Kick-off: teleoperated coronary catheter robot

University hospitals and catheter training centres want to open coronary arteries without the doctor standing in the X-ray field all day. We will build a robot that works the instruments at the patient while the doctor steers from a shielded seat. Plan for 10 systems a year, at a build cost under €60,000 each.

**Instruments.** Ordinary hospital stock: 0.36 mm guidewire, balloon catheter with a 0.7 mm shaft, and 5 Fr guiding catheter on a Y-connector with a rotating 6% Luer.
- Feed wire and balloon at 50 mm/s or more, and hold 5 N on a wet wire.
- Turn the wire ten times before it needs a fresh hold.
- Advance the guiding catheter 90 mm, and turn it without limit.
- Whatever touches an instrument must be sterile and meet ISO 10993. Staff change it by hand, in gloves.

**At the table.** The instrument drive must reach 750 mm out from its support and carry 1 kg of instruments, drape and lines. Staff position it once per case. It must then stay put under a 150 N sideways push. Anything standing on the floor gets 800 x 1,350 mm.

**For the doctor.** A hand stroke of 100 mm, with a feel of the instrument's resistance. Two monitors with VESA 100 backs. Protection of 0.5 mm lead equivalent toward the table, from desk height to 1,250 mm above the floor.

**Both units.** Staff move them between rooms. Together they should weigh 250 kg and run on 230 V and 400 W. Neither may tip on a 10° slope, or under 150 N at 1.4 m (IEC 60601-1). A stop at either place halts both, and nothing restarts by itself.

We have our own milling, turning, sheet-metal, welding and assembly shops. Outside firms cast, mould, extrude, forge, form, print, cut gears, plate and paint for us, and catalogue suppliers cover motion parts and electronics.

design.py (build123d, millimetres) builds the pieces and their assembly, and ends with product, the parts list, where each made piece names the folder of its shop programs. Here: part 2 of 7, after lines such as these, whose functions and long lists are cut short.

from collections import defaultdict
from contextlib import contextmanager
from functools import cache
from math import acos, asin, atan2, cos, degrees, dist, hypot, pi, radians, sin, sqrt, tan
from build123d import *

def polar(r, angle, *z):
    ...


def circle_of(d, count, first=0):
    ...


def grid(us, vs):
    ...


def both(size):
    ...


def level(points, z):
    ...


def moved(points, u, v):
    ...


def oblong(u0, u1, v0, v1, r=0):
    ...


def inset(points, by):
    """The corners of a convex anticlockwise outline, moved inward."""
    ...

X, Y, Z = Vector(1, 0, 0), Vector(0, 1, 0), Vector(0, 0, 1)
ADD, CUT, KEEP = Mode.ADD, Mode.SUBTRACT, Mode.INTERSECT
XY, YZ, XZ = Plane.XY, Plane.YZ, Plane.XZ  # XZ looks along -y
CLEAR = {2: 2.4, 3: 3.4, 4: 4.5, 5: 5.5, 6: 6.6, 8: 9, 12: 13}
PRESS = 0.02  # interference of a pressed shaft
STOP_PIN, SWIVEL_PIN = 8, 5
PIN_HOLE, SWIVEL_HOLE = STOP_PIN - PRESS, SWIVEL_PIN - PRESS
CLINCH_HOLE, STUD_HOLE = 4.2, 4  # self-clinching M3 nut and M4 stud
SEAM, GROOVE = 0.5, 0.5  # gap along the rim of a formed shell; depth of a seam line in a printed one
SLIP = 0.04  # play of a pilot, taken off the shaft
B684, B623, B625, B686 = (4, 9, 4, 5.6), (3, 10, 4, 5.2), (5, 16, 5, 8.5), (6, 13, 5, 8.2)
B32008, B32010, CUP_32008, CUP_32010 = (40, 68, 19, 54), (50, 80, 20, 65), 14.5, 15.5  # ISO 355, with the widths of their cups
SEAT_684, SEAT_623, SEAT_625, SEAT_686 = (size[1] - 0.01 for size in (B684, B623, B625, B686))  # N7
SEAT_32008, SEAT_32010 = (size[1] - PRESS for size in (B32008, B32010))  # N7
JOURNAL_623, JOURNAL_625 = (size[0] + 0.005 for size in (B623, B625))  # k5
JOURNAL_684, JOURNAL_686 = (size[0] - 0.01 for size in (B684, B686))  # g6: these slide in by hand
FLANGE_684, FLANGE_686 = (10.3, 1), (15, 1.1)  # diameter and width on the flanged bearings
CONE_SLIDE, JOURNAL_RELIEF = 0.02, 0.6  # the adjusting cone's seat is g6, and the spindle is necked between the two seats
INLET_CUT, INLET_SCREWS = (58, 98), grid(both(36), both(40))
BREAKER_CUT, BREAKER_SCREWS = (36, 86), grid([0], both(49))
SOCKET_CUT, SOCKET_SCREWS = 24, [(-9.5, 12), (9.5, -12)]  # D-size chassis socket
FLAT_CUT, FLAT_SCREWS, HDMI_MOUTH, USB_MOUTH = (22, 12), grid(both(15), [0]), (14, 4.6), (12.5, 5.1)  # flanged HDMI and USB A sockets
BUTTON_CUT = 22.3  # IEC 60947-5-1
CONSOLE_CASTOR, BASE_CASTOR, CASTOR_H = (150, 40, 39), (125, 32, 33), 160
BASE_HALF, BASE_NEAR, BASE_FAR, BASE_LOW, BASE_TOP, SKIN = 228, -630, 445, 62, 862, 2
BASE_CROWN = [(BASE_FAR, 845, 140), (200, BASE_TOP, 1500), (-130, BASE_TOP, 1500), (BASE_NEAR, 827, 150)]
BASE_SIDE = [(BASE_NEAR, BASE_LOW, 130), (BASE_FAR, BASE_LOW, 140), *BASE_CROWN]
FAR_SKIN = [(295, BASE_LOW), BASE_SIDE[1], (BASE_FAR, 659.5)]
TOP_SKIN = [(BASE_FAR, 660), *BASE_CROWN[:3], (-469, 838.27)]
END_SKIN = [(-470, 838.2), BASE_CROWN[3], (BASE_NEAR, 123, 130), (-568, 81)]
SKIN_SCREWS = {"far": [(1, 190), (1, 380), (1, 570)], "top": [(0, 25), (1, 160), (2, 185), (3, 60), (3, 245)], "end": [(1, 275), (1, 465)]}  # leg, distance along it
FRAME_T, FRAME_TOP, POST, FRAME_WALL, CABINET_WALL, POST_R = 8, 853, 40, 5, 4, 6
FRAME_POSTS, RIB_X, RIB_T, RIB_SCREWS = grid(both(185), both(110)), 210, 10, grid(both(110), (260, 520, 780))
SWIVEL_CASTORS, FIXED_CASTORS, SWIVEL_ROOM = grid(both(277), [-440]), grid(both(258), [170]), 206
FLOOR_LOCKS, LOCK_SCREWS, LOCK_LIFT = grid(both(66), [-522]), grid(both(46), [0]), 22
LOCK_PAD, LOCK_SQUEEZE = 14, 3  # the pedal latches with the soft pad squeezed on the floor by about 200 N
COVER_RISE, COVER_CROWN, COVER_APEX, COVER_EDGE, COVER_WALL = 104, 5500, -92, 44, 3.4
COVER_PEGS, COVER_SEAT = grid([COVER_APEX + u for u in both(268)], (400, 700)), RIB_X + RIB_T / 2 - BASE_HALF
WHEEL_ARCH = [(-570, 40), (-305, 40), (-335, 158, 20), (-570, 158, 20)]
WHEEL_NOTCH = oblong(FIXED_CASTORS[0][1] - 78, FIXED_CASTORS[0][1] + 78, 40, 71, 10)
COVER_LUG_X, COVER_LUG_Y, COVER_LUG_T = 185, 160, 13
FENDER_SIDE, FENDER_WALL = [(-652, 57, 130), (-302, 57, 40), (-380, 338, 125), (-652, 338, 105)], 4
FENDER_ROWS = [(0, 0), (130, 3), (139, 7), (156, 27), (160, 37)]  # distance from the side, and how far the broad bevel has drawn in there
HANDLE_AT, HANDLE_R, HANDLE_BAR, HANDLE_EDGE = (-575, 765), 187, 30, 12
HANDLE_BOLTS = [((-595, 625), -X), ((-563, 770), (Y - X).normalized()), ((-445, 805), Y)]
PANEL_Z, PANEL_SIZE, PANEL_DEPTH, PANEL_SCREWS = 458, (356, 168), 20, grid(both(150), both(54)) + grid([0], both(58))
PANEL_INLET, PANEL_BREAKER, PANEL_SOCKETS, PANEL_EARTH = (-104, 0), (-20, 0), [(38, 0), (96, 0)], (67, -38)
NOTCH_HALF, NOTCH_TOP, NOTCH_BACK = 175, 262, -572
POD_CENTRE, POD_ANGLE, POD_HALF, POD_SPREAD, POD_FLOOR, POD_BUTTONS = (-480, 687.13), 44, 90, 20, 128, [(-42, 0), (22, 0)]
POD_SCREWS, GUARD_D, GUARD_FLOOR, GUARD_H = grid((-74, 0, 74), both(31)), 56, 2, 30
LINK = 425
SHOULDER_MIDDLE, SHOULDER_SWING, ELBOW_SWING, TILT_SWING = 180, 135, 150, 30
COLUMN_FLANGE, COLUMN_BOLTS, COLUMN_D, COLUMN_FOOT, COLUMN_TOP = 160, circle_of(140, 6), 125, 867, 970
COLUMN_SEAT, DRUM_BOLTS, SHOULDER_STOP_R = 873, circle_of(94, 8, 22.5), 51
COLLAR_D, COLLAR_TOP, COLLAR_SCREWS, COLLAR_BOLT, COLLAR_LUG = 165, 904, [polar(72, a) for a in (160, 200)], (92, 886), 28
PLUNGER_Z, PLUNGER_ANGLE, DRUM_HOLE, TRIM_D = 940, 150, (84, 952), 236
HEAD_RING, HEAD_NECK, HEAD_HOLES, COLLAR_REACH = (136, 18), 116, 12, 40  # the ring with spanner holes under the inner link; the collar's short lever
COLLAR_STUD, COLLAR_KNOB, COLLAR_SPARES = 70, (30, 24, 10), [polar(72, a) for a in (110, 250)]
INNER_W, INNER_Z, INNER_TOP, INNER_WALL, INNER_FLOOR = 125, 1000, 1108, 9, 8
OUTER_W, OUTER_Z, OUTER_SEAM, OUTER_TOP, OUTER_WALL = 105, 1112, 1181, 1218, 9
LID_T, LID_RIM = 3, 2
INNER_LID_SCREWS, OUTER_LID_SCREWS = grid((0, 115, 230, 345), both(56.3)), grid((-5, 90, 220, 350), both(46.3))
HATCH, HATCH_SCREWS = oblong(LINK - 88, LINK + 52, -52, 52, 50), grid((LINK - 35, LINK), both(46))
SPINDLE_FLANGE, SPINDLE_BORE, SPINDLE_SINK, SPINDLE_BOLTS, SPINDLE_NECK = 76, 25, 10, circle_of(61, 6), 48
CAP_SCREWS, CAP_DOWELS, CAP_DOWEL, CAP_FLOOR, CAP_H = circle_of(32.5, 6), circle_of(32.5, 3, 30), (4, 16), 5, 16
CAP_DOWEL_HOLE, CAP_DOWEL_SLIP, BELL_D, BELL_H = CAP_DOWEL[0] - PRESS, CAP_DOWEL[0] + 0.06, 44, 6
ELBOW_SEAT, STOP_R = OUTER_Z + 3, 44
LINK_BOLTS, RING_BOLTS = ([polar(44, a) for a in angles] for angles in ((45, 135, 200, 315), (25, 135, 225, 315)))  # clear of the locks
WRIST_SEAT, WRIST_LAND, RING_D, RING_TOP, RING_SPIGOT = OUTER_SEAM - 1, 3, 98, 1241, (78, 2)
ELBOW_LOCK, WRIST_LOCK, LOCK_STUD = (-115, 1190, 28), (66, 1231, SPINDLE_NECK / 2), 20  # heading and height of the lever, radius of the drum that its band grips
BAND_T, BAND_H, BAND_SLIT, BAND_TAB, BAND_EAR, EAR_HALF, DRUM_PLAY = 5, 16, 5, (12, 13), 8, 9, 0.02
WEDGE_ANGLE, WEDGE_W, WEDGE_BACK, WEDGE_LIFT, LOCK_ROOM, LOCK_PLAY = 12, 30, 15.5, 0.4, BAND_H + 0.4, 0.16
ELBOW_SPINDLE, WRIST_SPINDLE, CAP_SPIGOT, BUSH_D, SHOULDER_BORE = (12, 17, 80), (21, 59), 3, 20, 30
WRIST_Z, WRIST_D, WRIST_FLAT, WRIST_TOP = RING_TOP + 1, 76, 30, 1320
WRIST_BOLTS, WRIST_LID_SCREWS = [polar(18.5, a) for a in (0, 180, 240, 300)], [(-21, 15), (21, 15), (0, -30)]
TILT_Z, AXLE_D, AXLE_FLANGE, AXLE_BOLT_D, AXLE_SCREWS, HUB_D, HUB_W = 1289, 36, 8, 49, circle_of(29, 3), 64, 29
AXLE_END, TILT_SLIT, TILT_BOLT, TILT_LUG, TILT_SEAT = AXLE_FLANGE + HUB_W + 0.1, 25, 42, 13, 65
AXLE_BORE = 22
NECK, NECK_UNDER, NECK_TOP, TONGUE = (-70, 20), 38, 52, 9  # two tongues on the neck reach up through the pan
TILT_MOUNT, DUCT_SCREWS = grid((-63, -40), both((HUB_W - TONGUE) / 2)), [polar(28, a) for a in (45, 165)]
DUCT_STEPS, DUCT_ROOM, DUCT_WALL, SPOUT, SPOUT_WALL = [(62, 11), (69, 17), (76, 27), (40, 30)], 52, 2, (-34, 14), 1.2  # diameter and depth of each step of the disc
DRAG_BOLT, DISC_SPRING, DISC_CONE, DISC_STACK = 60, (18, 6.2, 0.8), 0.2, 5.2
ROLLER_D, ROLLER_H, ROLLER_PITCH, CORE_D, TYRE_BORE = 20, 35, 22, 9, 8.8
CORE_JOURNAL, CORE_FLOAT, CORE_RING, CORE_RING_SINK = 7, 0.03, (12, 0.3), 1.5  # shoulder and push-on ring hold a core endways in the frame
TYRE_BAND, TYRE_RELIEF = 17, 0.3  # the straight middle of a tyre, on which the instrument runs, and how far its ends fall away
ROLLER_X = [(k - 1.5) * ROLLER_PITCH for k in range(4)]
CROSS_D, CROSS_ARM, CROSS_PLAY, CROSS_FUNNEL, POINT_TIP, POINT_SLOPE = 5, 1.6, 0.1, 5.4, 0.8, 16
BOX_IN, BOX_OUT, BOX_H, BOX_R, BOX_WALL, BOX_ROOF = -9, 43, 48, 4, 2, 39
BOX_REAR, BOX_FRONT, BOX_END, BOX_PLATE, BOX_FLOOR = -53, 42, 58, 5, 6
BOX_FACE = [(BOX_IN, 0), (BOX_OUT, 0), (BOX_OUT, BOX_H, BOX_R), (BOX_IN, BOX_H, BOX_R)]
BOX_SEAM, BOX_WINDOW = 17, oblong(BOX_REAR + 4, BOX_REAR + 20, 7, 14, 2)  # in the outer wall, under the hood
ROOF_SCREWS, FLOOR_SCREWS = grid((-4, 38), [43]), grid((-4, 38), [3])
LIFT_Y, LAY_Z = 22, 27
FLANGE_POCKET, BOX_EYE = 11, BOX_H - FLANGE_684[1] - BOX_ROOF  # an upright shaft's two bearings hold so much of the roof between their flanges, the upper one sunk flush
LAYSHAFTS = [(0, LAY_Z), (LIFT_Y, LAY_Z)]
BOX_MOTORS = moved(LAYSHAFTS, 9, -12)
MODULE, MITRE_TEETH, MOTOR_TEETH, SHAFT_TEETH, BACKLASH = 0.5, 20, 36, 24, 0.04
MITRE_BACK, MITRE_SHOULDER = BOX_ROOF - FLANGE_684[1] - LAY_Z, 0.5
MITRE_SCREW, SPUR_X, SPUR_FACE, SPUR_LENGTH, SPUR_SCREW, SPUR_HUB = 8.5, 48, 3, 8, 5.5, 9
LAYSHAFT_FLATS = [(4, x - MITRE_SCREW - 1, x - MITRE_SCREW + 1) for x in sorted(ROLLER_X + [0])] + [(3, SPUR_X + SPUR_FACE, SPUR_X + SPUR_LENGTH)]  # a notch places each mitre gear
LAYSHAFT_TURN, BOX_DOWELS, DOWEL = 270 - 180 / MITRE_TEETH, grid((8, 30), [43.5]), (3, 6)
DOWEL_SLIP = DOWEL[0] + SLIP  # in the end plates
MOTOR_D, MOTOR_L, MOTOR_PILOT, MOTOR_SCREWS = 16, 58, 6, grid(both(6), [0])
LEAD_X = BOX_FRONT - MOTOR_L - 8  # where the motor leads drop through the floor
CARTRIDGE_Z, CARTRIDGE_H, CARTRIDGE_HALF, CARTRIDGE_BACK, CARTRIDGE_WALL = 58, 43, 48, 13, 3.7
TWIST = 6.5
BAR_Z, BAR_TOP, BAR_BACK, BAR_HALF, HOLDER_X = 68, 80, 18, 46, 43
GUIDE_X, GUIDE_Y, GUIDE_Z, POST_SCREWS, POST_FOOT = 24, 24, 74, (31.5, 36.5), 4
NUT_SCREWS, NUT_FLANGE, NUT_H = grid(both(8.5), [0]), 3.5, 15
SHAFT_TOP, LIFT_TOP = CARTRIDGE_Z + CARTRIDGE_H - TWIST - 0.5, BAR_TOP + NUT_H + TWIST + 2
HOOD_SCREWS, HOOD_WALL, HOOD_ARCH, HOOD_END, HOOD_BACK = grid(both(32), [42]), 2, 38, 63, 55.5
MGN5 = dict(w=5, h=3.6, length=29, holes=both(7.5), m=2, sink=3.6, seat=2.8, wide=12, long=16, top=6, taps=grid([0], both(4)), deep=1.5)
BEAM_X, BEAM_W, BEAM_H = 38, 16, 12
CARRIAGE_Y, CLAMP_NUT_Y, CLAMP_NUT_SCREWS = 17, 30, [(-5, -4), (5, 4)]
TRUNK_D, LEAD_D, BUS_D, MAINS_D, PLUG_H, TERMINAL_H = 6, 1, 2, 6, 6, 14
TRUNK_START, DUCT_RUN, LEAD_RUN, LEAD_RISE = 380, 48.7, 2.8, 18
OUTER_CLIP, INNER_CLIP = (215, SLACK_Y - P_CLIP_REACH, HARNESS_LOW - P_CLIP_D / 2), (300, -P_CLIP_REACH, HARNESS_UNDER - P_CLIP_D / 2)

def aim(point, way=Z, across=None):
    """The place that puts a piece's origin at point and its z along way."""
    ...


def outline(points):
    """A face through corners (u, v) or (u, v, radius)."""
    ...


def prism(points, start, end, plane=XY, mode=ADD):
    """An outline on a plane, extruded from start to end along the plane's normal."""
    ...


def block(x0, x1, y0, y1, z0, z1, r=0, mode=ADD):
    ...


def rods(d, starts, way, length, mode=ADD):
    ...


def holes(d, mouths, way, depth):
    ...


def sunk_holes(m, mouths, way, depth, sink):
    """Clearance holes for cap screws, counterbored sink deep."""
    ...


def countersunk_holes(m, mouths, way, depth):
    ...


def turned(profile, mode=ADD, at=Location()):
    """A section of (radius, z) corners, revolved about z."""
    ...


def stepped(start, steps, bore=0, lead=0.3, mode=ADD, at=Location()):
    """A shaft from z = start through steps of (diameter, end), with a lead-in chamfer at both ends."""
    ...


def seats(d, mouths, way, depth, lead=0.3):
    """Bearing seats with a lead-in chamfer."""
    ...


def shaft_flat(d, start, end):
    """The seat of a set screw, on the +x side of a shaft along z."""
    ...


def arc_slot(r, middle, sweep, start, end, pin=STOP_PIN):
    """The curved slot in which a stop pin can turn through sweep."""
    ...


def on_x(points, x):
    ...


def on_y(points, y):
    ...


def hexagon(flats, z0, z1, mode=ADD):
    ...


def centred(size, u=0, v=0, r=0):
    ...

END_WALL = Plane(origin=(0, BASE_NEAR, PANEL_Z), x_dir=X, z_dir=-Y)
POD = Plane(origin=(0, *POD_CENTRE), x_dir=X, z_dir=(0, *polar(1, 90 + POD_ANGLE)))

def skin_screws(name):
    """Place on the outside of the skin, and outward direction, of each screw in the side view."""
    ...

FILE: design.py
def make_side_rib():
    windows = [[(-595, 215, 15), (-380, 215, 15), (-380, 805, 15), (-528, 805, 80), (-595, 738, 80)], oblong(-340, -135, 215, 815, 15), oblong(-85, 85, 215, 825, 15),
               [(200, 215, 15), (410, 215, 15), (410, 815, 105), (200, 815, 15)]]
    with BuildPart() as p:
        prism(inset(BASE_SIDE, SKIN), *both(RIB_T / 2))
        block(BASE_NEAR, BASE_FAR, 0, 185, *both(RIB_T), mode=CUT)
        for window in windows:
            prism(window, *both(RIB_T), mode=CUT)
        holes(CLEAR[5], level(RIB_SCREWS, -RIB_T / 2), Z, RIB_T)
        holes(12, level(COVER_PEGS, -RIB_T / 2), Z, RIB_T)
        for name in SKIN_SCREWS:
            for spot, out in skin_screws(name):
                holes(4, [spot], -out, SKIN + 12)
        for spot, way in HANDLE_BOLTS:
            holes(CLEAR[5], [(*spot, 0)], way, 40)
    return p.part


def skin(name, path):
    """A rolled sheet along a path in the side view, with its screw holes."""
    before, after = (tuple(2 * a - b for a, b in zip(path[i], path[k][:2])) for i, k in ((0, 1), (-1, -2)))
    prism(path + inset([before, *path, after], SKIN)[-2:0:-1], *both(BASE_HALF - SEAM), YZ)
    for spot, out in skin_screws(name):
        holes(CLEAR[4] + 0.5, [(x, spot.X, spot.Y) for x in both(RIB_X)], (0, -out.X, -out.Y), SKIN)


def make_top_skin():
    with BuildPart() as p:
        skin("top", TOP_SKIN)
        holes(COLUMN_FLANGE + 4, [(0, 0, BASE_TOP)], -Z, 5)
        holes(8, [(x, *HANDLE_BOLTS[2][0]) for x in both(RIB_X)], Z, 60)
    return p.part


def make_far_skin():
    with BuildPart() as p:
        skin("far", FAR_SKIN)
    return p.part


def pod_window(grow, low, high):
    """The switch pod's opening, whose long sides point at the middle of the corner."""
    half = lambda r: r * tan(radians(POD_SPREAD)) + grow
    return Solid.make_loft([(POD.offset(r) * outline(oblong(*both(POD_HALF + grow), *both(half(r)), 14 + grow))).outer_wire() for r in (low, high)], True)


def make_end_skin():
    with BuildPart() as p:
        skin("end", END_SKIN)
        prism(centred(PANEL_SIZE, r=16), -5, 5, END_WALL, CUT)
        prism(oblong(*both(NOTCH_HALF), 0, NOTCH_TOP, 22), 500, 640, XZ, CUT)
        add(pod_window(0, 120, 160), mode=CUT)
        for spot, way in HANDLE_BOLTS[:2]:
            holes(8, [(x, *spot) for x in both(RIB_X)], (0, way.X, way.Y), 60)
    return p.part


def make_switch_pod():
    inside = BASE_CROWN[3][2] - SKIN - 0.1
    with BuildPart() as p:
        add(pod_window(9, POD_FLOOR - 3, 160))
        rods(2 * inside, [(-BASE_HALF, *POD_CENTRE)], X, 2 * BASE_HALF, KEEP)
        add(pod_window(-1, POD_FLOOR, 160), mode=CUT)
        bosses = [POD.from_local_coords(spot) for spot in level(POD_SCREWS, POD_FLOOR)]
        rods(8, bosses, -POD.z_dir, 9)
        holes(2.3, bosses, -POD.z_dir, 9)
        holes(BUTTON_CUT + 0.3, [POD.from_local_coords((*spot, POD_FLOOR)) for spot in POD_BUTTONS], -POD.z_dir, 3)
    return p.part


def make_switch_plate():
    with BuildPart() as p:
        prism(centred((160, 74), r=8), -2, 0)
        holes(BUTTON_CUT, level(POD_BUTTONS, 0), -Z, 2)
        holes(CLEAR[3], level(POD_SCREWS, 0), -Z, 2)
    return p.part


def make_connector_recess():
    mouth = centred(PANEL_SIZE, r=16)
    with BuildPart() as p:
        prism(inset(mouth, -10), -SKIN - 3, -SKIN)
        prism(inset(mouth, -2), -PANEL_DEPTH - 3, -SKIN)
        rods(8, level(PANEL_SCREWS, -PANEL_DEPTH), -Z, 9)
        extrude(XY.offset(-SKIN) * outline(inset(mouth, 1)), SKIN - PANEL_DEPTH, taper=15, mode=CUT)
        prism(centred((287, 108), r=4), -40, 0, mode=CUT)
        holes(2.3, level(PANEL_SCREWS, -PANEL_DEPTH), -Z, 9)
    return p.part


def panel_cuts(inlets, breakers, sockets, thickness, flat_sockets=()):
    for spots, size, screws in ((inlets, INLET_CUT, INLET_SCREWS), (breakers, BREAKER_CUT, BREAKER_SCREWS), (sockets, None, SOCKET_SCREWS),
                                (flat_sockets, FLAT_CUT, FLAT_SCREWS)):
        for spot in spots:
            prism(centred(size, *spot, 2), -thickness, 0, mode=CUT) if size else holes(SOCKET_CUT, [(*spot, 0)], -Z, thickness)
            holes(3, level(moved(screws, *spot), 0), -Z, thickness)


def make_connector_plate():
    with BuildPart() as p:
        prism(centred((316, 124), r=4), -3, 0)
        panel_cuts([PANEL_INLET], [PANEL_BREAKER], PANEL_SOCKETS, 3)
        holes(CLEAR[3], level(PANEL_SCREWS, 0), -Z, 3)
        holes(STUD_HOLE, [(*PANEL_EARTH, 0)], -Z, 3)
    return p.part


def make_pedal_recess():
    notch = lambda grow, low=0: oblong(*both(NOTCH_HALF + grow), low, NOTCH_TOP + grow, 22 + grow)
    with BuildPart() as p:
        prism(notch(2), -NOTCH_BACK - 3, -BASE_NEAR, XZ)
        prism(notch(12, 150), -BASE_NEAR - SKIN - 3, -BASE_NEAR, XZ)
        block(*both(BASE_HALF), BASE_NEAR, BASE_NEAR + 6, 0, 196, mode=CUT)
        prism(notch(2), -NOTCH_BACK - 3, -BASE_NEAR, XZ)
        prism(inset(BASE_SIDE, SKIN + 0.1), *both(BASE_HALF), YZ, KEEP)
        prism(notch(-1), -NOTCH_BACK, -BASE_NEAR, XZ, CUT)
        block(*both(NOTCH_HALF - 1), BASE_NEAR, 0, 0, 129, mode=CUT)
    return p.part


def handle_loop():
    with BuildPart(mode=Mode.PRIVATE) as p:
        with BuildSketch() as loop:
            for r, gap, tip, mode in ((HANDLE_R, 0, HANDLE_EDGE + 1, ADD), (HANDLE_R - HANDLE_BAR, HANDLE_BAR, 7, CUT)):
                crescent = (Pos(*HANDLE_AT) * Face(Wire.make_circle(r)) - outline(inset(BASE_SIDE, -gap))).faces()[0]
                tips = [crescent.vertices().sort_by(axis)[k] for axis, k in ((Axis.X, -1), (Axis.Y, 0))]
                add(crescent.fillet_2d(tip, tips), mode=mode)
        extrude(amount=HANDLE_BAR / 2, both=True)
        fillet(p.edges().group_by(Axis.Z)[0] + p.edges().group_by(Axis.Z)[-1], HANDLE_EDGE)
    return p.part


def make_loop_handle():
    with BuildPart() as p:
        add(handle_loop())
        for spot, way in HANDLE_BOLTS:
            holes(5, [(*spot, 0)], way, 54)
    return p.part


@cache
def cover_body(wall):
    """The crowned side cover, or the room inside it."""
    with BuildPart(mode=Mode.PRIVATE) as p:
        extrude(outline(inset(BASE_SIDE, wall)), COVER_RISE + 5, taper=3)
        rods(2 * (COVER_CROWN - wall), [(COVER_APEX, 0, COVER_RISE - COVER_CROWN)], Y, 1000, KEEP)
        fillet(p.faces().sort_by(SortBy.AREA)[-2].edges(), COVER_EDGE - wall)
    return p.part


def make_right_side_cover():
    with BuildPart() as p:
        add(cover_body(0))
        add(cover_body(COVER_WALL), mode=CUT)
        for opening in (WHEEL_ARCH, WHEEL_NOTCH):
            prism(opening, 0, COVER_RISE, mode=CUT)
    return p.part


def make_left_side_cover():
    with BuildPart() as p:
        mirror(make_right_side_cover(), YZ)
    return p.part


def fender_body(wall):
    """The bevel dies away along the lower edge, behind which the castor swings."""
    sections = []
    for k, (z, by) in enumerate(FENDER_ROWS):
        corners = [(u, v - 0.8 * by * (n < 2), max(r, 12 - wall)) for n, (u, v, r) in enumerate(inset(FENDER_SIDE, by + wall))]
        sections.append(XY.offset(z - wall * (k / (len(FENDER_ROWS) - 1)) ** 2) * outline(corners))
    with BuildPart(mode=Mode.PRIVATE) as p:
        loft(sections, ruled=True)
    return p.part


def make_right_fender():
    x, y = SWIVEL_CASTORS[1]
    with BuildPart() as p:
        add(fender_body(0))
        add(fender_body(FENDER_WALL), mode=CUT)
        add(cover_body(-0.15), mode=CUT)
        holes(SWIVEL_ROOM, [(y, 0, x - BASE_HALF)], Y, 110)  # room for the castor to swivel
        block(y - SWIVEL_ROOM / 2 + 1, y, 0, 110, 0, x - BASE_HALF, mode=CUT)  # and to pass when the fender slides on
        block(y, 0, 0, 110, 0, COVER_RISE - 4, mode=CUT)
    return p.part


def make_left_fender():
    with BuildPart() as p:
        mirror(make_right_fender(), YZ)
    return p.part


def make_cover_post():
    """Bonded inside the side cover"""
    with BuildPart() as p:
        turned([(0, COVER_SEAT), (9, COVER_SEAT), (15, COVER_RISE - 20), (20, COVER_RISE - 15), (20, COVER_RISE - 4), (0, COVER_RISE - 4)])
        holes(5.1, [(0, 0, COVER_SEAT)], Z, 20)
        rods(2 * (COVER_CROWN - COVER_WALL - 0.1), [(COVER_APEX - COVER_PEGS[-1][0], -50, COVER_RISE - COVER_CROWN)], Y, 100, KEEP)
    return p.part


def make_cover_lug():
    """Bonded inside the side cover and screwed under the base plate, so that only a tool opens the mains compartment"""
    screw = COVER_LUG_X - BASE_HALF
    half = [(COVER_LUG_T / 2, screw - 12), (COVER_LUG_T / 2, COVER_RISE - 26), (20, COVER_RISE - 12), (20, COVER_RISE)]
    with BuildPart() as p:
        prism(half + [(-u, v) for u, v in half[::-1]], -20, 20, YZ)
        holes(CLEAR[5] + 0.5, [(0, -COVER_LUG_T / 2, screw)], Y, COVER_LUG_T)
        rods(2 * (COVER_CROWN - COVER_WALL - 0.1), [(-COVER_LUG_Y, -50, COVER_RISE - COVER_CROWN)], Y, 100, KEEP)
    return p.part


def make_cover_stud():
    catch = 0.2 - RIB_T  # its ramp draws the cover in, and holds it while the lugs are screwed
    with BuildPart() as p:
        turned([(0, catch - 5), (4.5, catch - 5), (6.4, catch - 1.2), (6.4, catch - 0.6), (5.8, catch), (5.8, 0), (3, 0), (3, 16), (0, 16)])
        holes(10.7, [(0, 0, -1.5)], -Z, RIB_T + 1)
        holes(8, [(0, 0, catch)], -Z, 5)
        for w, h in ((1.2, 10), (10, 1.2)):
            block(-w, w, -h, h, catch - 5, -1.5, mode=CUT)
    return p.part


def make_floor_lock():
    with BuildPart() as p:
        block(-56, 56, -26, 26, CASTOR_H - 5, CASTOR_H, 6)
        rods(48, [(0, 0, 55)], Z, CASTOR_H - 57)
        prism([(-20, 95), (-20, 122), (-62, 122), (-88, 116), (-88, 108), (-55, 108)], -24, 24, YZ)
        holes(36.1, [(0, 0, 55)], Z, 75)
        holes(CLEAR[8], level(LOCK_SCREWS, CASTOR_H), -Z, 5)
    return p.part


def make_floor_lock_foot():
    with BuildPart() as p:
        stepped(LOCK_LIFT + LOCK_PAD, [(68, LOCK_LIFT + LOCK_PAD + 3), (46, 55), (36, 130)], lead=1)
    return p.part


def make_floor_lock_pad():
    with BuildPart() as p:
        stepped(LOCK_LIFT, [(66, LOCK_LIFT + LOCK_PAD)], 54, lead=1)
    return p.part


# ---------------------------------------------------------------- column and arm

def cone_seats(size, shoulder, outer, end):
    """Steps of a spindle: the press seat at its shoulder, a relief, and the sliding seat of the cone whose back is at outer."""
    bore, _, width, _ = size
    return [(bore + PRESS, shoulder + width), (bore - JOURNAL_RELIEF, outer - width), (bore - CONE_SLIDE, end)]


SHOULDER_SEATS = cone_seats(B32010, COLUMN_SEAT, COLUMN_TOP, COLUMN_TOP - 3)
ELBOW_SEATS, WRIST_SEATS = (cone_seats(B32008, neck, end + CAP_SPIGOT, end) for neck, end in (ELBOW_SPINDLE[1:], WRIST_SPINDLE))


def make_shoulder_spindle():
    with BuildPart() as p:
        stepped(FRAME_TOP - 6, [(60, FRAME_TOP), (COLUMN_FLANGE, COLUMN_FOOT), (60, COLUMN_SEAT), *SHOULDER_SEATS, (47, COLUMN_TOP + 1), (50, COLUMN_TOP + 16)], SHOULDER_BORE, 1)
        sunk_holes(8, level(COLUMN_BOLTS, COLUMN_FOOT), -Z, 14, 8.5)
        holes(6, level(COLLAR_SCREWS, COLUMN_FOOT), -Z, 14)
        holes(PIN_HOLE, [polar(SHOULDER_STOP_R, SHOULDER_MIDDLE, COLUMN_FOOT)], -Z, 14)
        holes(6.2, [polar(26, PLUNGER_ANGLE - 90, PLUNGER_Z)], polar(-1, PLUNGER_ANGLE - 90, 0), 12)  # parks the arm over the base
    return p.part


def make_shoulder_nut():
    with BuildPart() as p:
        turned([(25, 0), (30.5, 0), (35, 3), (35, 14), (25, 14)])
        with PolarLocations(35, 4):
            Box(5, 6, 30, mode=CUT)
    return p.part


def make_column_drum():
    with BuildPart() as p:
        stepped(COLUMN_FOOT + 2, [(COLUMN_D - 0.06, COLUMN_TOP)], 72, 1)
        seats(SEAT_32010, [(0, 0, COLUMN_TOP)], -Z, B32010[2], 1)
        seats(SEAT_32010, [(0, 0, COLUMN_FOOT + 2)], Z, COLUMN_SEAT + B32010[2] - COLUMN_FOOT - 2, 1)
        holes(6, level(DRUM_BOLTS, COLUMN_TOP), -Z, 16)
        arc_slot(SHOULDER_STOP_R, 0, 2 * SHOULDER_SWING, COLUMN_FOOT, COLUMN_FOOT + 11)
        holes(12, [polar(63, PLUNGER_ANGLE, PLUNGER_Z)], polar(-1, PLUNGER_ANGLE, 0), 28)
        holes(7, [polar(COLUMN_D / 2, *DRUM_HOLE)], polar(-1, DRUM_HOLE[0], 0), 6)  # for a hook spanner
    return p.part


def make_column_head():
    with BuildPart() as p:
        stepped(COLUMN_TOP, [(HEAD_RING[0], COLUMN_TOP + HEAD_RING[1]), (HEAD_NECK + 10, COLUMN_TOP + HEAD_RING[1] + 4), (HEAD_NECK, INNER_Z)], 74, 1)
        for x, y in circle_of(HEAD_RING[0], HEAD_HOLES):
            holes(8, [(x, y, COLUMN_TOP + HEAD_RING[1] / 2)], (-x, -y, 0), 8)
        holes(CLEAR[6], level(DRUM_BOLTS, INNER_Z), -Z, INNER_Z - COLUMN_TOP)
    return p.part


def make_column_collar():
    x, z = COLLAR_BOLT
    with BuildPart() as p:
        rods(COLLAR_D, [(0, 0, COLUMN_FOOT)], Z, COLLAR_TOP - COLUMN_FOOT)
        block(60, x + 14, *both(COLLAR_LUG), COLUMN_FOOT, COLLAR_TOP, 4)
        fillet([e for e in p.edges().filter_by(Axis.Z) if 75 < e.center().X < 80], 6.5)
        seats(COLUMN_D, [(0, 0, COLLAR_TOP)], -Z, COLLAR_TOP - COLUMN_FOOT)
        block(0, x + 20, -4.5, 4.5, COLUMN_FOOT, COLLAR_TOP, mode=CUT)
        sunk_holes(6, level(COLLAR_SCREWS + COLLAR_SPARES, COLLAR_TOP), -Z, 40, 8)
        holes(CLEAR[8], [(x, COLLAR_LUG, z)], -Y, COLLAR_LUG)
        holes(8, [(x, -COLLAR_LUG, z)], Y, COLLAR_LUG)
    return p.part


def make_column_trim():
    with BuildPart() as p:
        stepped(0, [(TRIM_D, 4)], COLUMN_FLANGE + 1, lead=0)
    return p.part


def make_index_plunger():
    with BuildPart() as p:
        stepped(-37, [(6, -36), (12, 0), (18, 6), (38, 13), (28, 24), (16, 31)], lead=0.8)
        hexagon(19, 0, 5)
    return p.part


def make_clamp_lever(stud, reach=65, hub=31):
    with BuildPart() as p:
        stepped(-stud, [(8, 0), (13.5, hub - 21), (19, hub)], lead=1)
        prism([(0, hub - 12), (reach, hub - 1, 3), (reach, hub + 7, 3), (0, hub - 2)], -5.5, 5.5, XZ)
    return p.part


def make_collar_knob():
    """Screwed home on the end of the collar lever's stud, it keeps the lever from being wound out."""
    d, height, thread = COLLAR_KNOB
    with BuildPart() as p:
        stepped(-thread, [(d, height - thread)], lead=1.5)
        holes(8, [(0, 0, 0)], -Z, thread)
        turned([(d / 5, height - thread - 3), (d / 2 - 4, height - thread - 3), (d / 2 - 3, height - thread), (d / 5, height - thread)], CUT)  # dished face
        holes(4, level(circle_of(d + 2, 12), height - thread), -Z, height / 3)  # finger flutes
    return p.part


def make_disc_spring():
    d, bore, t = DISC_SPRING
    with BuildPart() as p:
        turned([(bore / 2, DISC_CONE), (d / 2, 0), (d / 2, t), (bore / 2, DISC_CONE + t)])
    return p.part


def stadium(width):
    return oblong(-width / 2, LINK + width / 2, *both(width / 2), width / 2)


def bay(width, end, r):
    """An outline that is round about the link's own joint and square at its other end."""
    return [(-width / 2, -width / 2, width / 2), (end, -width / 2, r), (end, width / 2, r), (-width / 2, width / 2, width / 2)]


INNER_LID, OUTER_LID = bay(INNER_W - 2 * LID_RIM, LINK - 55, 6), bay(OUTER_W - 2 * LID_RIM, LINK - 52, 6)


def clip_boss(top, floor):
    rods(14, [top], -Z, top[2] - floor)
    holes(4, [top], -Z, 9)

def make_inner_link():
    with BuildPart() as p:
        prism(stadium(INNER_W), INNER_Z, INNER_TOP)
        prism(INNER_LID, INNER_TOP - LID_T, INNER_TOP, mode=CUT)
        prism(bay(INNER_W - 2 * INNER_WALL, LINK - 60, 18), INNER_Z + INNER_FLOOR, INNER_TOP, mode=CUT)
        prism(HATCH, INNER_Z, INNER_Z + LID_T, mode=CUT)
        prism(inset(HATCH, 12), INNER_Z, INNER_Z + 75, mode=CUT)
        holes(40, [(0, 0, INNER_Z)], Z, INNER_FLOOR)
        clip_boss(INNER_CLIP, INNER_Z + INNER_FLOOR)
        holes(CLEAR[6], level(DRUM_BOLTS, INNER_Z), Z, INNER_FLOOR)
        seats(SPINDLE_FLANGE, [(LINK, 0, INNER_TOP)], -Z, SPINDLE_SINK, 0.5)
        holes(30, [(LINK, 0, INNER_TOP)], -Z, 40)
        holes(5, level(moved(SPINDLE_BOLTS, LINK, 0), INNER_TOP - SPINDLE_SINK), -Z, 13)
        holes(PIN_HOLE, [(LINK + STOP_R, 0, INNER_TOP)], -Z, 17)
        holes(3, level(INNER_LID_SCREWS, INNER_TOP - LID_T), -Z, 8)
        holes(3, level(HATCH_SCREWS, INNER_Z + LID_T), Z, 8)
    return p.part


def lid(points, screws):
    with BuildPart() as p:
        prism(inset(points, 0.2), -LID_T, 0)
        countersunk_holes(3, level(screws, 0), -Z, LID_T)
    return p.part


def make_inner_link_lid():
    return lid(INNER_LID, INNER_LID_SCREWS)


def make_outer_link_lid():
    return lid(OUTER_LID, OUTER_LID_SCREWS)


def make_elbow_hatch():
    return lid(HATCH, HATCH_SCREWS)


def spindle(neck, steps):
    """A hollow spindle from z = 0: where its neck ends, and its bearing seats."""
    stepped(0, [(SPINDLE_NECK - DRUM_PLAY, neck), *steps], SPINDLE_BORE, 1)
    holes(4, level(CAP_SCREWS, steps[-1][1]), -Z, 11)


def ear_half(depth):
    """Half the width across a lock band's ears, so far in from their tips."""
    return EAR_HALF + depth * tan(radians(WEDGE_ANGLE))


def lock_band(r):
    """A slit band that runs dry on a drum of radius r, anchored by the tab at its back. 70 N on the lever are 2,900 N on the wedge and 4,500 N across the ears;
    at a friction of 0.2 that holds 162 N m at the elbow and 137 at the wrist"""
    tip, (width, length) = r + BAND_EAR, BAND_TAB
    with BuildPart() as p:
        with BuildSketch() as plan:
            Circle(r + BAND_T)
            add(outline([(r, -ear_half(BAND_EAR)), (tip, -EAR_HALF, 0.5), (tip, EAR_HALF, 0.5), (r, ear_half(BAND_EAR))]))
            add(outline(oblong(-r - length, 0, *both((width - LOCK_PLAY) / 2), 1)))
            fillet([v for v in plan.vertices() if abs(hypot(v.X, v.Y) - r - BAND_T) < 0.01], 2.4)
        extrude(amount=BAND_H)
        holes(2 * r, [(0, 0, 0)], Z, BAND_H)
        block(0, tip, *both(BAND_SLIT / 2), 0, BAND_H, mode=CUT)
    return p.part


def make_elbow_band():
    return lock_band(ELBOW_LOCK[2])


def make_wrist_band():
    return lock_band(WRIST_LOCK[2])


def make_lock_shoe():
    """The lever drives its greased V over the band's ears, which push it back when freed. Its origin is on the drum"""
    mouth, floor, side = 3, -2, (WEDGE_W - LOCK_PLAY) / 2
    half = [(WEDGE_BACK, side, 4.5), (BAND_EAR - mouth, side, 1), (BAND_EAR - mouth, ear_half(mouth), 0.3), (BAND_EAR - floor, ear_half(floor), 2.4)]
    with BuildPart() as p:
        prism(half + [(u, -v, r) for u, v, r in half[::-1]], 0, BAND_H)
    return p.part


def lock_pockets(angle, z, r, start, end):
    """Guide the lock shoe and anchor the band's tab; the lever's thread is behind the shoe."""
    toward, back, (width, length) = XY.rotated((0, 0, angle)), r + WEDGE_BACK + WEDGE_LIFT, BAND_TAB
    prism(oblong(0, back, *both(WEDGE_W / 2), 4.4), start, end, toward, CUT)
    prism(oblong(-r - length - 3, 0, *both(width / 2), 4.4), start, end, toward, CUT)
    holes(8, [polar(back, angle, z)], toward.x_dir, 15)


def make_elbow_spindle():
    flange, neck, end = ELBOW_SPINDLE
    with BuildPart() as p:
        spindle(neck, ELBOW_SEATS)
        turned([(20, 0), ((SPINDLE_FLANGE - SLIP) / 2 - 1, 0), ((SPINDLE_FLANGE - SLIP) / 2, 1), ((SPINDLE_FLANGE - SLIP) / 2, flange), (20, flange)])
        sunk_holes(5, level(SPINDLE_BOLTS, flange), -Z, flange, 5.5)
        holes(CAP_DOWEL_HOLE, level(CAP_DOWELS, end), -Z, 11)
    return p.part


def make_wrist_spindle():
    """Its neck is the lock's drum."""
    with BuildPart() as p:
        spindle(WRIST_SPINDLE[0], WRIST_SEATS)
        holes(5, [(x, -y, 0) for x, y in WRIST_BOLTS], Z, 14)
    return p.part


def make_spindle_cap():
    """Its spigot is centred by the bearing and seats on the spindle; it is faced to set the preload. At the elbow it is the lock's drum, and three dowels carry the torque."""
    with BuildPart() as p:
        stepped(-CAP_SPIGOT, [(B32008[0] - SLIP, 0), (2 * ELBOW_LOCK[2] - DRUM_PLAY, CAP_H)], SPINDLE_BORE, 0.5)
        holes(BELL_D - 3, [(0, 0, CAP_FLOOR)], Z, CAP_H)
        holes(BELL_D, [(0, 0, CAP_H)], -Z, BELL_H)
        holes(CLEAR[4], level(CAP_SCREWS, CAP_FLOOR), -Z, CAP_FLOOR + CAP_SPIGOT)
        holes(CAP_DOWEL_SLIP, level(CAP_DOWELS, CAP_FLOOR), -Z, CAP_FLOOR + CAP_SPIGOT)
    return p.part


def make_bell_mouth():
    """Covers the cap's screws and leads the harness into the spindle"""
    r, bore = BELL_D / 2 + 2 * PRESS, SPINDLE_BORE / 2 - 0.5
    with BuildPart() as p:
        turned([(bore, 0), (r - 0.5, 0), (r, 0.5), (r, BELL_H), (bore + 5, BELL_H), (bore + 1.5, BELL_H - 1.5), (bore, BELL_H - 5)])
    return p.part


OUTER_ROOM = oblong(54, LINK - 58, *both(OUTER_W / 2 - OUTER_WALL), 14)


def make_outer_link():
    with BuildPart() as p:
        prism(stadium(OUTER_W), OUTER_Z, OUTER_SEAM)
        prism(OUTER_ROOM, OUTER_Z + 5, OUTER_SEAM, mode=CUT)
        block(300, LINK + 31, -27, 27, OUTER_Z + 5, OUTER_SEAM, 26, CUT)
        clip_boss(OUTER_CLIP, OUTER_Z + 5)
        holes(2 * ELBOW_LOCK[2] + 12, [(LINK, 0, OUTER_SEAM)], -Z, CAP_H + 3)
        seats(SEAT_32008, [(0, 0, OUTER_SEAM)], -Z, B32008[2], 1)
        seats(SEAT_32008, [(0, 0, OUTER_Z)], Z, ELBOW_SEAT + B32008[2] - OUTER_Z, 1)
        holes(60, [(0, 0, OUTER_Z)], Z, OUTER_SEAM - OUTER_Z)
        arc_slot(STOP_R, 0, 2 * ELBOW_SWING, OUTER_Z, OUTER_Z + 6)
        holes(4, level(LINK_BOLTS + moved(RING_BOLTS, LINK, 0), OUTER_SEAM), -Z, 14)
    return p.part


def make_outer_link_top():
    shoulder, recess = WRIST_SEAT + B32008[2], OUTER_TOP - RING_SPIGOT[1] - 0.3
    with BuildPart() as p:
        prism(stadium(OUTER_W), OUTER_SEAM, OUTER_TOP)
        prism(OUTER_LID, OUTER_TOP - LID_T, OUTER_TOP, mode=CUT)
        prism(OUTER_ROOM, OUTER_SEAM, OUTER_TOP, mode=CUT)
        holes(2 * (ELBOW_LOCK[2] + BAND_T + 1), [(0, 0, OUTER_TOP)], -Z, 40)
        block(0, 70, -16, 16, OUTER_SEAM, OUTER_TOP, mode=CUT)
        holes(60, [(LINK, 0, OUTER_TOP)], -Z, 40)
        holes(RING_SPIGOT[0], [(LINK, 0, recess)], Z, 5)
        seats(SEAT_32008, [(LINK, 0, recess)], -Z, recess - shoulder - WRIST_LAND, 0.5)
        seats(SEAT_32008, [(LINK, 0, OUTER_SEAM)], Z, shoulder - OUTER_SEAM, 1)
        sunk_holes(4, level(LINK_BOLTS, OUTER_TOP - LID_T), -Z, 40, 4.5)
        holes(CLEAR[4], level(moved(RING_BOLTS, LINK, 0), OUTER_TOP), -Z, 40)
        holes(3, level(OUTER_LID_SCREWS, OUTER_TOP - LID_T), -Z, 8)
        lock_pockets(*ELBOW_LOCK, OUTER_SEAM, OUTER_SEAM + LOCK_ROOM)
    return p.part


def make_wrist_ring():
    with BuildPart() as p:
        stepped(OUTER_TOP - RING_SPIGOT[1], [(RING_SPIGOT[0] - 0.2, OUTER_TOP), (RING_D, RING_TOP)], 2 * (WRIST_LOCK[2] + BAND_T + 1), 0.5)
        holes(B32008[1] + 1, [(0, 0, OUTER_TOP + 1.5)], -Z, 5)  # clears the bearing's cage
        sunk_holes(4, level(RING_BOLTS, RING_TOP), -Z, 30, 5)
        holes(SWIVEL_HOLE, [(STOP_R, 0, RING_TOP)], -Z, 13)
        lock_pockets(*WRIST_LOCK, WRIST_Z - LOCK_ROOM, RING_TOP)
    return p.part


def make_wrist_post():
    foot = WRIST_Z + 13
    with BuildPart() as p:
        stepped(WRIST_Z, [(RING_D, foot), (WRIST_D, WRIST_TOP)], 25, lead=0)
        block(-40, 40, WRIST_FLAT, 40, foot, WRIST_TOP, mode=CUT)
        sunk_holes(5, level(WRIST_BOLTS, WRIST_TOP), -Z, 80, 38)
        arc_slot(STOP_R, 0, 2 * ELBOW_SWING, WRIST_Z, WRIST_Z + 5, SWIVEL_PIN)
        holes(3, level(WRIST_LID_SCREWS, WRIST_TOP), -Z, 8)
        holes(AXLE_BORE, [(0, WRIST_FLAT, TILT_Z)], -Y, 25)
        holes(4, on_y(moved(axle_bolts(), 0, TILT_Z), WRIST_FLAT), -Y, 10)
        holes(STOP_PIN, [(0, WRIST_FLAT, TILT_Z - AXLE_BOLT_D / 2)], -Y, 14)  # the stop pin also dowels the axle
    return p.part


def axle_bolts():
    return [polar(AXLE_BOLT_D / 2, a) for a in (55, 125, 235, 305)]


def make_wrist_lid():
    with BuildPart() as p:
        rods(WRIST_D - 1, [(0, 0, 0)], -Z, LID_T)
        block(-40, 40, WRIST_FLAT - 0.5, 40, -LID_T, 0, mode=CUT)
        countersunk_holes(3, level(WRIST_LID_SCREWS, 0), -Z, LID_T)
    return p.part


def make_tilt_axle():
    with BuildPart() as p:
        stepped(0, [(62, AXLE_FLANGE), (AXLE_D - SLIP, AXLE_END)], AXLE_BORE, 0.5)
        sunk_holes(4, level(axle_bolts(), AXLE_FLANGE), -Z, AXLE_FLANGE, 4.5)
        holes(PIN_HOLE, [(0, AXLE_BOLT_D / 2, 0)], Z, AXLE_FLANGE)
        holes(3, level(AXLE_SCREWS, AXLE_END), -Z, 8)
    return p.part


def make_axle_washer():
    with BuildPart() as p:
        stepped(0, [(46, 3)], AXLE_BORE, lead=0)
        holes(CLEAR[3], level(AXLE_SCREWS, 0), Z, 3)
    return p.part


def make_tilt_bracket():
    """A split hub with a neck: x to the nose, y up, z toward the wrist post."""
    lug = XY.rotated((0, 0, TILT_SLIT))
    with BuildPart() as p:
        with BuildSketch() as side:
            Circle(HUB_D / 2)
            add(outline([(-28, 0), (NECK[1], 0), (NECK[1], TILT_SEAT), (NECK[0], TILT_SEAT), (NECK[0], NECK_UNDER), (-28, NECK_UNDER, 6)]))
            add(lug * outline(oblong(0, DRAG_BOLT + 12, *both(TILT_LUG), 3)))
            fillet([v for v in side.vertices() if abs(hypot(v.X, v.Y) - HUB_D / 2) < 0.01 and abs(v.Y - 23) > 3], 5.5)
            add(outline([(15, 20), (30, 20), (31, 28.8), (20, 23.67, 5.5), (20, 40), (15, 40)]))
        extrude(amount=-HUB_W)
        seats(AXLE_D, [(0, 0, 0)], -Z, HUB_W)
        prism(oblong(0, DRAG_BOLT + 20, -3.5, 3.5), -HUB_W, 0, lug, CUT)
        arc_slot(AXLE_BOLT_D / 2, 270 + TILT_SWING / 2, TILT_SWING, -6, 0)
        for m, x in ((8, TILT_BOLT), (6, DRAG_BOLT)):
            holes(CLEAR[m], [lug.from_local_coords((x, -TILT_LUG, -HUB_W / 2))], lug.y_dir, TILT_LUG)
            holes(m, [lug.from_local_coords((x, 0, -HUB_W / 2))], lug.y_dir, TILT_LUG + 1)
        block(*NECK, NECK_TOP, TILT_SEAT, TONGUE - HUB_W, -TONGUE, mode=CUT)
        holes(CLEAR[5], [(x, TILT_SEAT, v - HUB_W / 2) for x, v in TILT_MOUNT], -Y, TILT_SEAT - NECK_UNDER)
        holes(3, level(DUCT_SCREWS, -HUB_W), Z, 8)
    return p.part


def make_cable_duct():
    """A stepped disc over the hollow tilt axle; its flat spout leads the harness up through the pan."""
    run, deep, (rear, front) = HUB_W - DUCT_RUN, DUCT_STEPS[2][1] - DUCT_WALL, SPOUT
    half, top = TRUNK_D / 2 + 0.5, TILT_SEAT - 5
    spout = lambda w: [(-12 - w, 14), (front + w, 14), (front + w, top), (rear - w, top), (rear - w, NECK_TOP), (-12 - w, 30 - w)]
    with BuildPart() as p:
        stepped(0, DUCT_STEPS, lead=1, at=aim((0, 0, 0), -Z))
        prism(spout(DUCT_WALL), run - half - SPOUT_WALL, run + half + SPOUT_WALL)
        holes(DUCT_ROOM, [(0, 0, 0)], -Z, deep)
        rods(9, level(DUCT_SCREWS, 0), -Z, DUCT_STEPS[2][1])
        prism(spout(0), run - half, run + half, mode=CUT)
        sunk_holes(3, level(DUCT_SCREWS, -30), Z, 30, 23)
    return p.part


# ---------------------------------------------------------------- roller module

def make_gear_housing():
    uprights = grid(ROLLER_X, [0]) + [(0, LIFT_Y)]
    with BuildPart() as p:
        prism(BOX_FACE, BOX_REAR, BOX_FRONT, YZ)
        block(BOX_REAR, BOX_FRONT, BOX_IN + BOX_WALL, BOX_OUT - BOX_WALL, 0, BOX_ROOF, mode=CUT)
        prism(BOX_WINDOW, -BOX_OUT, BOX_WALL - BOX_OUT, XZ, CUT)
        block(BOX_REAR, BOX_FRONT, BOX_OUT - GROOVE, BOX_OUT, BOX_SEAM - 0.5, BOX_SEAM + 0.5, mode=CUT)
        holes(FLANGE_POCKET, level(uprights, BOX_H), -Z, FLANGE_684[1])
        for z, way in ((BOX_ROOF + BOX_EYE, -Z), (BOX_ROOF, Z)):
            seats(SEAT_684, level(uprights, z), way, BOX_EYE)
        holes(2, level(grid(both(GUIDE_X), POST_SCREWS), BOX_H), -Z, BOX_H - BOX_ROOF)
        holes(2, on_x(ROOF_SCREWS, BOX_REAR), X, 6)
        holes(2, on_x(ROOF_SCREWS, BOX_FRONT), -X, 4.5)
        holes(2, on_y(HOOD_SCREWS, BOX_OUT), -Y, 6)
        for x, way in ((BOX_REAR, X), (BOX_FRONT, -X)):
            holes(DOWEL[0], on_x(BOX_DOWELS, x), way, DOWEL[1] / 2 + 0.4)
    return p.part


def make_box_floor():
    with BuildPart() as p:
        block(BOX_REAR, BOX_FRONT, BOX_IN + BOX_WALL + 0.1, BOX_OUT - BOX_WALL - 0.1, 0, BOX_FLOOR)
        block(LEAD_X - 4, LEAD_X + 4, 4, 36, 0, BOX_FLOOR, 3.5, CUT)
        sunk_holes(2, level(floor_screws(), BOX_FLOOR), -Z, BOX_FLOOR, 2)
        holes(2, on_x(FLOOR_SCREWS, BOX_REAR), X, 6)
        holes(2, on_x(FLOOR_SCREWS, BOX_FRONT), -X, 6)
    return p.part


def floor_screws():
    """Where the floor is screwed to its two carriages and to the clamp nut."""
    return grid(both(BEAM_X - 6), (CARRIAGE_Y - 4, CARRIAGE_Y + 4)) + moved(CLAMP_NUT_SCREWS, 0, CLAMP_NUT_Y)


def make_end_plate():
    with BuildPart() as p:
        prism(BOX_FACE, -BOX_PLATE, 0)
        seats(SEAT_623, level(LAYSHAFTS, 0), -Z, B623[2])
        holes(7.5, level(LAYSHAFTS, 0), -Z, BOX_PLATE)
        holes(DOWEL_SLIP, level(BOX_DOWELS, 0), -Z, DOWEL[1] / 2 + 0.4)
        sunk_holes(2, level(ROOF_SCREWS + FLOOR_SCREWS, -BOX_PLATE), Z, BOX_PLATE, 2.5)
    return p.part


def motor_holes(centre, face, way, thickness):
    """Pilot and two sunk screws of a 16 mm gear motor, drilled from the face away from it."""
    holes(MOTOR_PILOT, [(*centre, face)], way, thickness)
    sunk_holes(2, level(moved(MOTOR_SCREWS, *centre), face), way, thickness, 2.5)


def make_motor_plate():
    with BuildPart() as p:
        prism(BOX_FACE, 0, BOX_PLATE)
        seats(B623[1], level(LAYSHAFTS, 0), Z, BOX_PLATE)  # H7 right through: these bearings float, and those in the end plate locate the shafts
        holes(DOWEL_SLIP, level(BOX_DOWELS, 0), Z, DOWEL[1] / 2 + 0.4)
        holes(CLEAR[2], level(ROOF_SCREWS + FLOOR_SCREWS, 0), Z, BOX_PLATE)
        for centre in BOX_MOTORS:
            motor_holes(centre, BOX_PLATE, -Z, BOX_PLATE)
    return p.part


def make_gear_cover():
    depth = BOX_END - BOX_FRONT - BOX_PLATE
    with BuildPart() as p:
        prism(BOX_FACE, 0, depth)
        prism([(BOX_IN + 1.5, 4.5, 10), (BOX_OUT - 1.5, 4.5, 10), (BOX_OUT - 1.5, 36, 6), (BOX_IN + 1.5, 36, 6)], 0, depth - 1.5, mode=CUT)
        sunk_holes(2, level(ROOF_SCREWS + FLOOR_SCREWS, depth), -Z, depth, 3)
    return p.part


def make_gear_motor():
    with BuildPart() as p:
        stepped(-MOTOR_L, [(MOTOR_D, -50), (15, -49), (MOTOR_D, -24), (15, -23), (MOTOR_D, 0), (MOTOR_PILOT - SLIP, 1.5)])
        holes(3.06, [(0, 0, 1.5)], -Z, 9.5)
        holes(2, level(MOTOR_SCREWS, 0), -Z, 4.5)
    return p.part


def make_gear_motor_shaft():
    with BuildPart() as p:
        stepped(-8, [(3, 14)])
        shaft_flat(3, 6, 14)
    return p.part


def gear_face(teeth):
    pitch_r = MODULE * teeth / 2
    base_r, root_r, tip_r = pitch_r * cos(radians(20)), pitch_r - 1.25 * MODULE, pitch_r + MODULE
    involute = lambda r: tan(acos(min(base_r / r, 1))) - acos(min(base_r / r, 1))
    half = lambda r: degrees((pi * MODULE / 2 - BACKLASH) / (2 * pitch_r) + involute(pitch_r) - involute(r))
    with BuildSketch(mode=Mode.PRIVATE) as face:
        with BuildLine():
            for k in range(teeth):
                rise, fall = ([polar(r, 360 * k / teeth + side * half(r)) for r in (root_r, pitch_r, tip_r)] for side in both(1))
                ThreePointArc(rise)
                Line(rise[-1], fall[-1])
                ThreePointArc(fall[::-1])
                Line(fall[0], polar(root_r, 360 * (k + 1) / teeth - half(root_r)))
        make_face()
    return face.sketch


def spur_gear(teeth):
    with BuildPart() as p:
        prism(gear_face(teeth), 0, SPUR_FACE)
        rods(SPUR_HUB, [(0, 0, 0)], Z, SPUR_LENGTH)
        holes(3, [(0, 0, 0)], Z, SPUR_LENGTH)
        holes(2, [(0, 0, SPUR_SCREW)], X, SPUR_HUB / 2)
    return p.part


def make_motor_gear():
    return spur_gear(MOTOR_TEETH)


def make_layshaft_gear():
    return spur_gear(SHAFT_TEETH)


def make_mitre_gear():
    """The apex of its pitch cone is the origin. It is set with its shoulder against the lower bearing, so that an upright shaft has no end play."""
    pitch_r, toe, slant = MODULE * MITRE_TEETH / 2, 0.68, sqrt(0.5)
    heel = lambda rise, k=1: (k * (pitch_r + rise * slant), k * (pitch_r - rise * slant))
    flank = [(-0.7, 0.5), (0, 0.37), (MODULE, 0.16)]
    section = lambda k: Face(Wire.make_polygon([(heel(h, k)[0], k * w, heel(h, k)[1]) for h, w in flank + [(h, -w) for h, w in flank[::-1]]]))
    with BuildPart() as p:
        turned([(2, heel(-0.62, toe)[1]), heel(-0.62, toe), heel(-0.62), (4, 6), (4, MITRE_BACK - MITRE_SHOULDER), (2.75, MITRE_BACK - MITRE_SHOULDER),
                (2.75, MITRE_BACK), (2, MITRE_BACK)])
        tooth = loft([section(0.99), section(toe + 0.01)], ruled=True, mode=Mode.PRIVATE)
        with PolarLocations(0, MITRE_TEETH):
            add(tooth)
        holes(2, [(0, 0, MITRE_SCREW)], X, 4)
    return p.part


def make_layshaft():
    with BuildPart() as p:
        stepped(BOX_REAR - B623[2], [(JOURNAL_623, BOX_REAR), (4, BOX_FRONT), (JOURNAL_623, SPUR_X + SPUR_LENGTH)])
        for seat in LAYSHAFT_FLATS:
            shaft_flat(*seat)
    return p.part


def cross(across, arm):
    a, b = across / 2, arm / 2
    return [(a, -b), (a, b), (b, b), (b, a), (-b, a), (-b, b), (-a, b), (-a, -b), (-b, -b), (-b, -a), (b, -a), (b, -b)]


def make_roller_shaft():
    """Its point is a pyramid with an edge along each arm, which turns a free roller into line."""
    long = CROSS_D / 2 / tan(radians(POINT_SLOPE))
    with BuildPart() as p:
        stepped(LAY_Z + 4, [(JOURNAL_684, BOX_H), (CROSS_D, SHAFT_TOP)])
        for sx, sy in grid(both(1), both(1)):
            block(sx * CROSS_ARM / 2, sx * CROSS_D, sy * CROSS_ARM / 2, sy * CROSS_D, BOX_H + 1.5, SHAFT_TOP, mode=CUT)
            facet = Plane(origin=(0, 0, SHAFT_TOP), x_dir=(sx, sy, 0), z_dir=(sy, -sx, 0))
            prism(moved([(0, 0), (CROSS_D / 2, -long), (CROSS_D / 2, 0)], POINT_TIP / 2, 0), *both(CROSS_D), facet, CUT)
        shaft_flat(4, LAY_Z, LAY_Z + MITRE_SCREW + 2)
    return p.part


def core_blank():
    with BuildPart() as p:
        stepped(0, [(CORE_JOURNAL, CARTRIDGE_WALL), (CORE_D, CARTRIDGE_H)], 2.4)
    return p.part


def make_roller_core():
    with BuildPart() as p:
        add(core_blank())
        turned([(0, 0), (CROSS_FUNNEL / 2, 0), (0, CROSS_FUNNEL / 2)], CUT)
        prism(cross(CROSS_D + CROSS_PLAY, CROSS_ARM + CROSS_PLAY), 0, CARTRIDGE_H, mode=CUT)
    return p.part


def make_roller_tyre():
    """Medical polyurethane of 55 Shore D, pressed over the core's knurl. At 30 N the guidewire sinks under 0.1 mm into each row, and the shafts lean out by up to half a degree.
    The relieved ends keep the rows apart even then, so the wire takes the whole grip: 6 N of traction at a friction of 0.1."""
    r, bore, end = ROLLER_D / 2, TYRE_BORE / 2, (ROLLER_H - TYRE_BAND) / 2
    with BuildPart() as p:
        turned([(bore, 0), (r - TYRE_RELIEF, 0), (r, end), (r, ROLLER_H - end), (r - TYRE_RELIEF, ROLLER_H), (bore, ROLLER_H)])
    return p.part


def make_cartridge_frame():
    with BuildPart() as p:
        block(-CARTRIDGE_HALF, CARTRIDGE_HALF, -7.5, CARTRIDGE_BACK, 0, CARTRIDGE_H)
        fillet(p.edges(), 1.2)
        block(3 - CARTRIDGE_HALF, CARTRIDGE_HALF - 3, -8, CARTRIDGE_BACK - 2.2, CARTRIDGE_WALL, CARTRIDGE_H - CARTRIDGE_WALL, mode=CUT)
        holes(CORE_D + 0.4, level(grid(ROLLER_X, [0]), CARTRIDGE_H), -Z, CARTRIDGE_WALL)
        holes(CORE_JOURNAL + 0.4, level(grid(ROLLER_X, [0]), 0), Z, CARTRIDGE_WALL)
        holes(CORE_RING[0] + 0.5, level(grid(ROLLER_X, [0]), 0), Z, CORE_RING_SINK)
        for x in both(19):  # lugs that rest on the lift bar
            block(x - 4, x + 4, CARTRIDGE_BACK, BAR_BACK - 0.5, BAR_TOP - CARTRIDGE_Z, BAR_TOP - CARTRIDGE_Z + 4)
    return p.part


def make_cartridge_holder():
    """A rocker on a thin neck: its barb catches under the bar, and the thumb tab frees it."""
    back, leg, catch = CARTRIDGE_BACK, BAR_BACK + 0.1, BAR_Z - 0.05  # bonded on with a bar in place, which sets the play
    with BuildPart() as p:
        prism([(back, 84), (back + 1.5, 84), (back + 1.5, 88.1), (leg, 88.1), (leg, catch), (leg - 1.4, catch), (leg - 1.4, catch - 0.6), (leg + 0.4, catch - 4.5),
               (leg + 1.5, catch - 4.5), (leg + 2.6, 91), (leg + 5, 99), (leg + 3.6, 99.6), (leg, 91.4), (leg, 89.5), (back + 1.5, 89.5), (back + 1.5, 94), (back, 94)], -3, 3, YZ)
    return p.part


def make_lift_bar():
    with BuildPart() as p:
        prism([(-BAR_HALF, CARTRIDGE_BACK), (BAR_HALF, CARTRIDGE_BACK), (BAR_HALF, BAR_BACK), (12, BAR_BACK, 3.5), (12, LIFT_Y + 7, 3),
               (-12, LIFT_Y + 7, 3), (-12, BAR_BACK, 3.5), (-BAR_HALF, BAR_BACK)], BAR_Z, BAR_TOP)
        holes(7, [(0, LIFT_Y, BAR_TOP)], -Z, 12)
        holes(2, level(moved(NUT_SCREWS, 0, LIFT_Y), BAR_TOP), -Z, 7)
        sunk_holes(2, on_y(bar_screws(), CARTRIDGE_BACK), Y, 5, 2.3)
    return p.part


def bar_screws():
    return [(x + v, GUIDE_Z + u) for x in both(GUIDE_X) for u, v in MGN5["taps"]]


def make_fixed_bar():
    """Holds the cartridge of the balloon module, which has no lift."""
    with BuildPart() as p:
        block(-BAR_HALF, BAR_HALF, CARTRIDGE_BACK, BAR_BACK, BAR_Z, BAR_TOP)
        for x in both(GUIDE_X):
            prism([(BAR_BACK, BOX_H), (39, BOX_H), (39, BOX_H + POST_FOOT), (28.5, BOX_H + POST_FOOT), (22, BAR_TOP), (BAR_BACK, BAR_TOP)], x - 4, x + 4, YZ)
        holes(CLEAR[2], level(grid(both(GUIDE_X), POST_SCREWS), BOX_H), Z, POST_FOOT)
    return p.part


def make_guide_post():
    """Its two lips stop the carriage."""
    low, high = (GUIDE_Z + u for u in both(MGN5["long"] / 2 + TWIST))
    lip, top = BAR_BACK + 0.6, high + 5
    with BuildPart() as p:
        prism([(lip, BOX_H), (39, BOX_H), (39, BOX_H + POST_FOOT), (GUIDE_Y + 4, BOX_H + POST_FOOT, 1.5), (GUIDE_Y + 4, top), (lip, top)], -4, 4, YZ)
        block(-4, 4, lip, GUIDE_Y - 2, low, high, mode=CUT)
        prism(oblong(GUIDE_Y - 4, GUIDE_Y, low - 2, high + 2, 1.9), -4, 4, YZ, CUT)
        holes(CLEAR[2], level(grid([0], POST_SCREWS), BOX_H), Z, POST_FOOT)
        holes(2, [(0, GUIDE_Y, GUIDE_Z + u) for u in MGN5["holes"]], Y, 4)
    return p.part


def make_rail(g):
    with BuildPart() as p:
        prism(rail_section(g, 0), -g["length"] / 2, g["length"] / 2, YZ)
        holes(CLEAR[g["m"]], level(grid(g["holes"], [0]), 0), Z, g["h"])
        holes(g["sink"], level(grid(g["holes"], [0]), g["seat"]), Z, g["h"])
    return p.part


def rail_section(g, play):
    w, h = g["w"] / 2 + play, g["h"]
    side = [(w, 0), (w, 0.55 * h), (w - 0.08 * h, 0.7 * h), (w, 0.85 * h), (w, h + play)]
    return side + [(-y, z) for y, z in side[::-1]]


def make_carriage(g):
    with BuildPart() as p:
        block(*both(g["long"] / 2), *both(g["wide"] / 2), 1.2, g["top"])
        prism(rail_section(g, 0.03), *both(g["long"]), YZ, CUT)
        holes(g["m"], level(g["taps"], g["top"]), -Z, g["deep"])
    return p.part


def make_lift_screw():
    with BuildPart() as p:
        stepped(LAY_Z + 4, [(3.98, LAY_Z + MITRE_BACK), (JOURNAL_684, BOX_H), (5, BOX_H + 2), (6, LIFT_TOP)])
        shaft_flat(4, LAY_Z, LAY_Z + MITRE_SCREW + 2)
    return p.part


def make_lift_nut():
    with BuildPart() as p:
        block(-11.5, 11.5, -6, 6, 0, NUT_FLANGE, 4)
        rods(11, [(0, 0, 0)], Z, NUT_H)
        holes(6.06, [(0, 0, 0)], Z, NUT_H)
        holes(CLEAR[2], level(NUT_SCREWS, 0), Z, NUT_FLANGE)
    return p.part
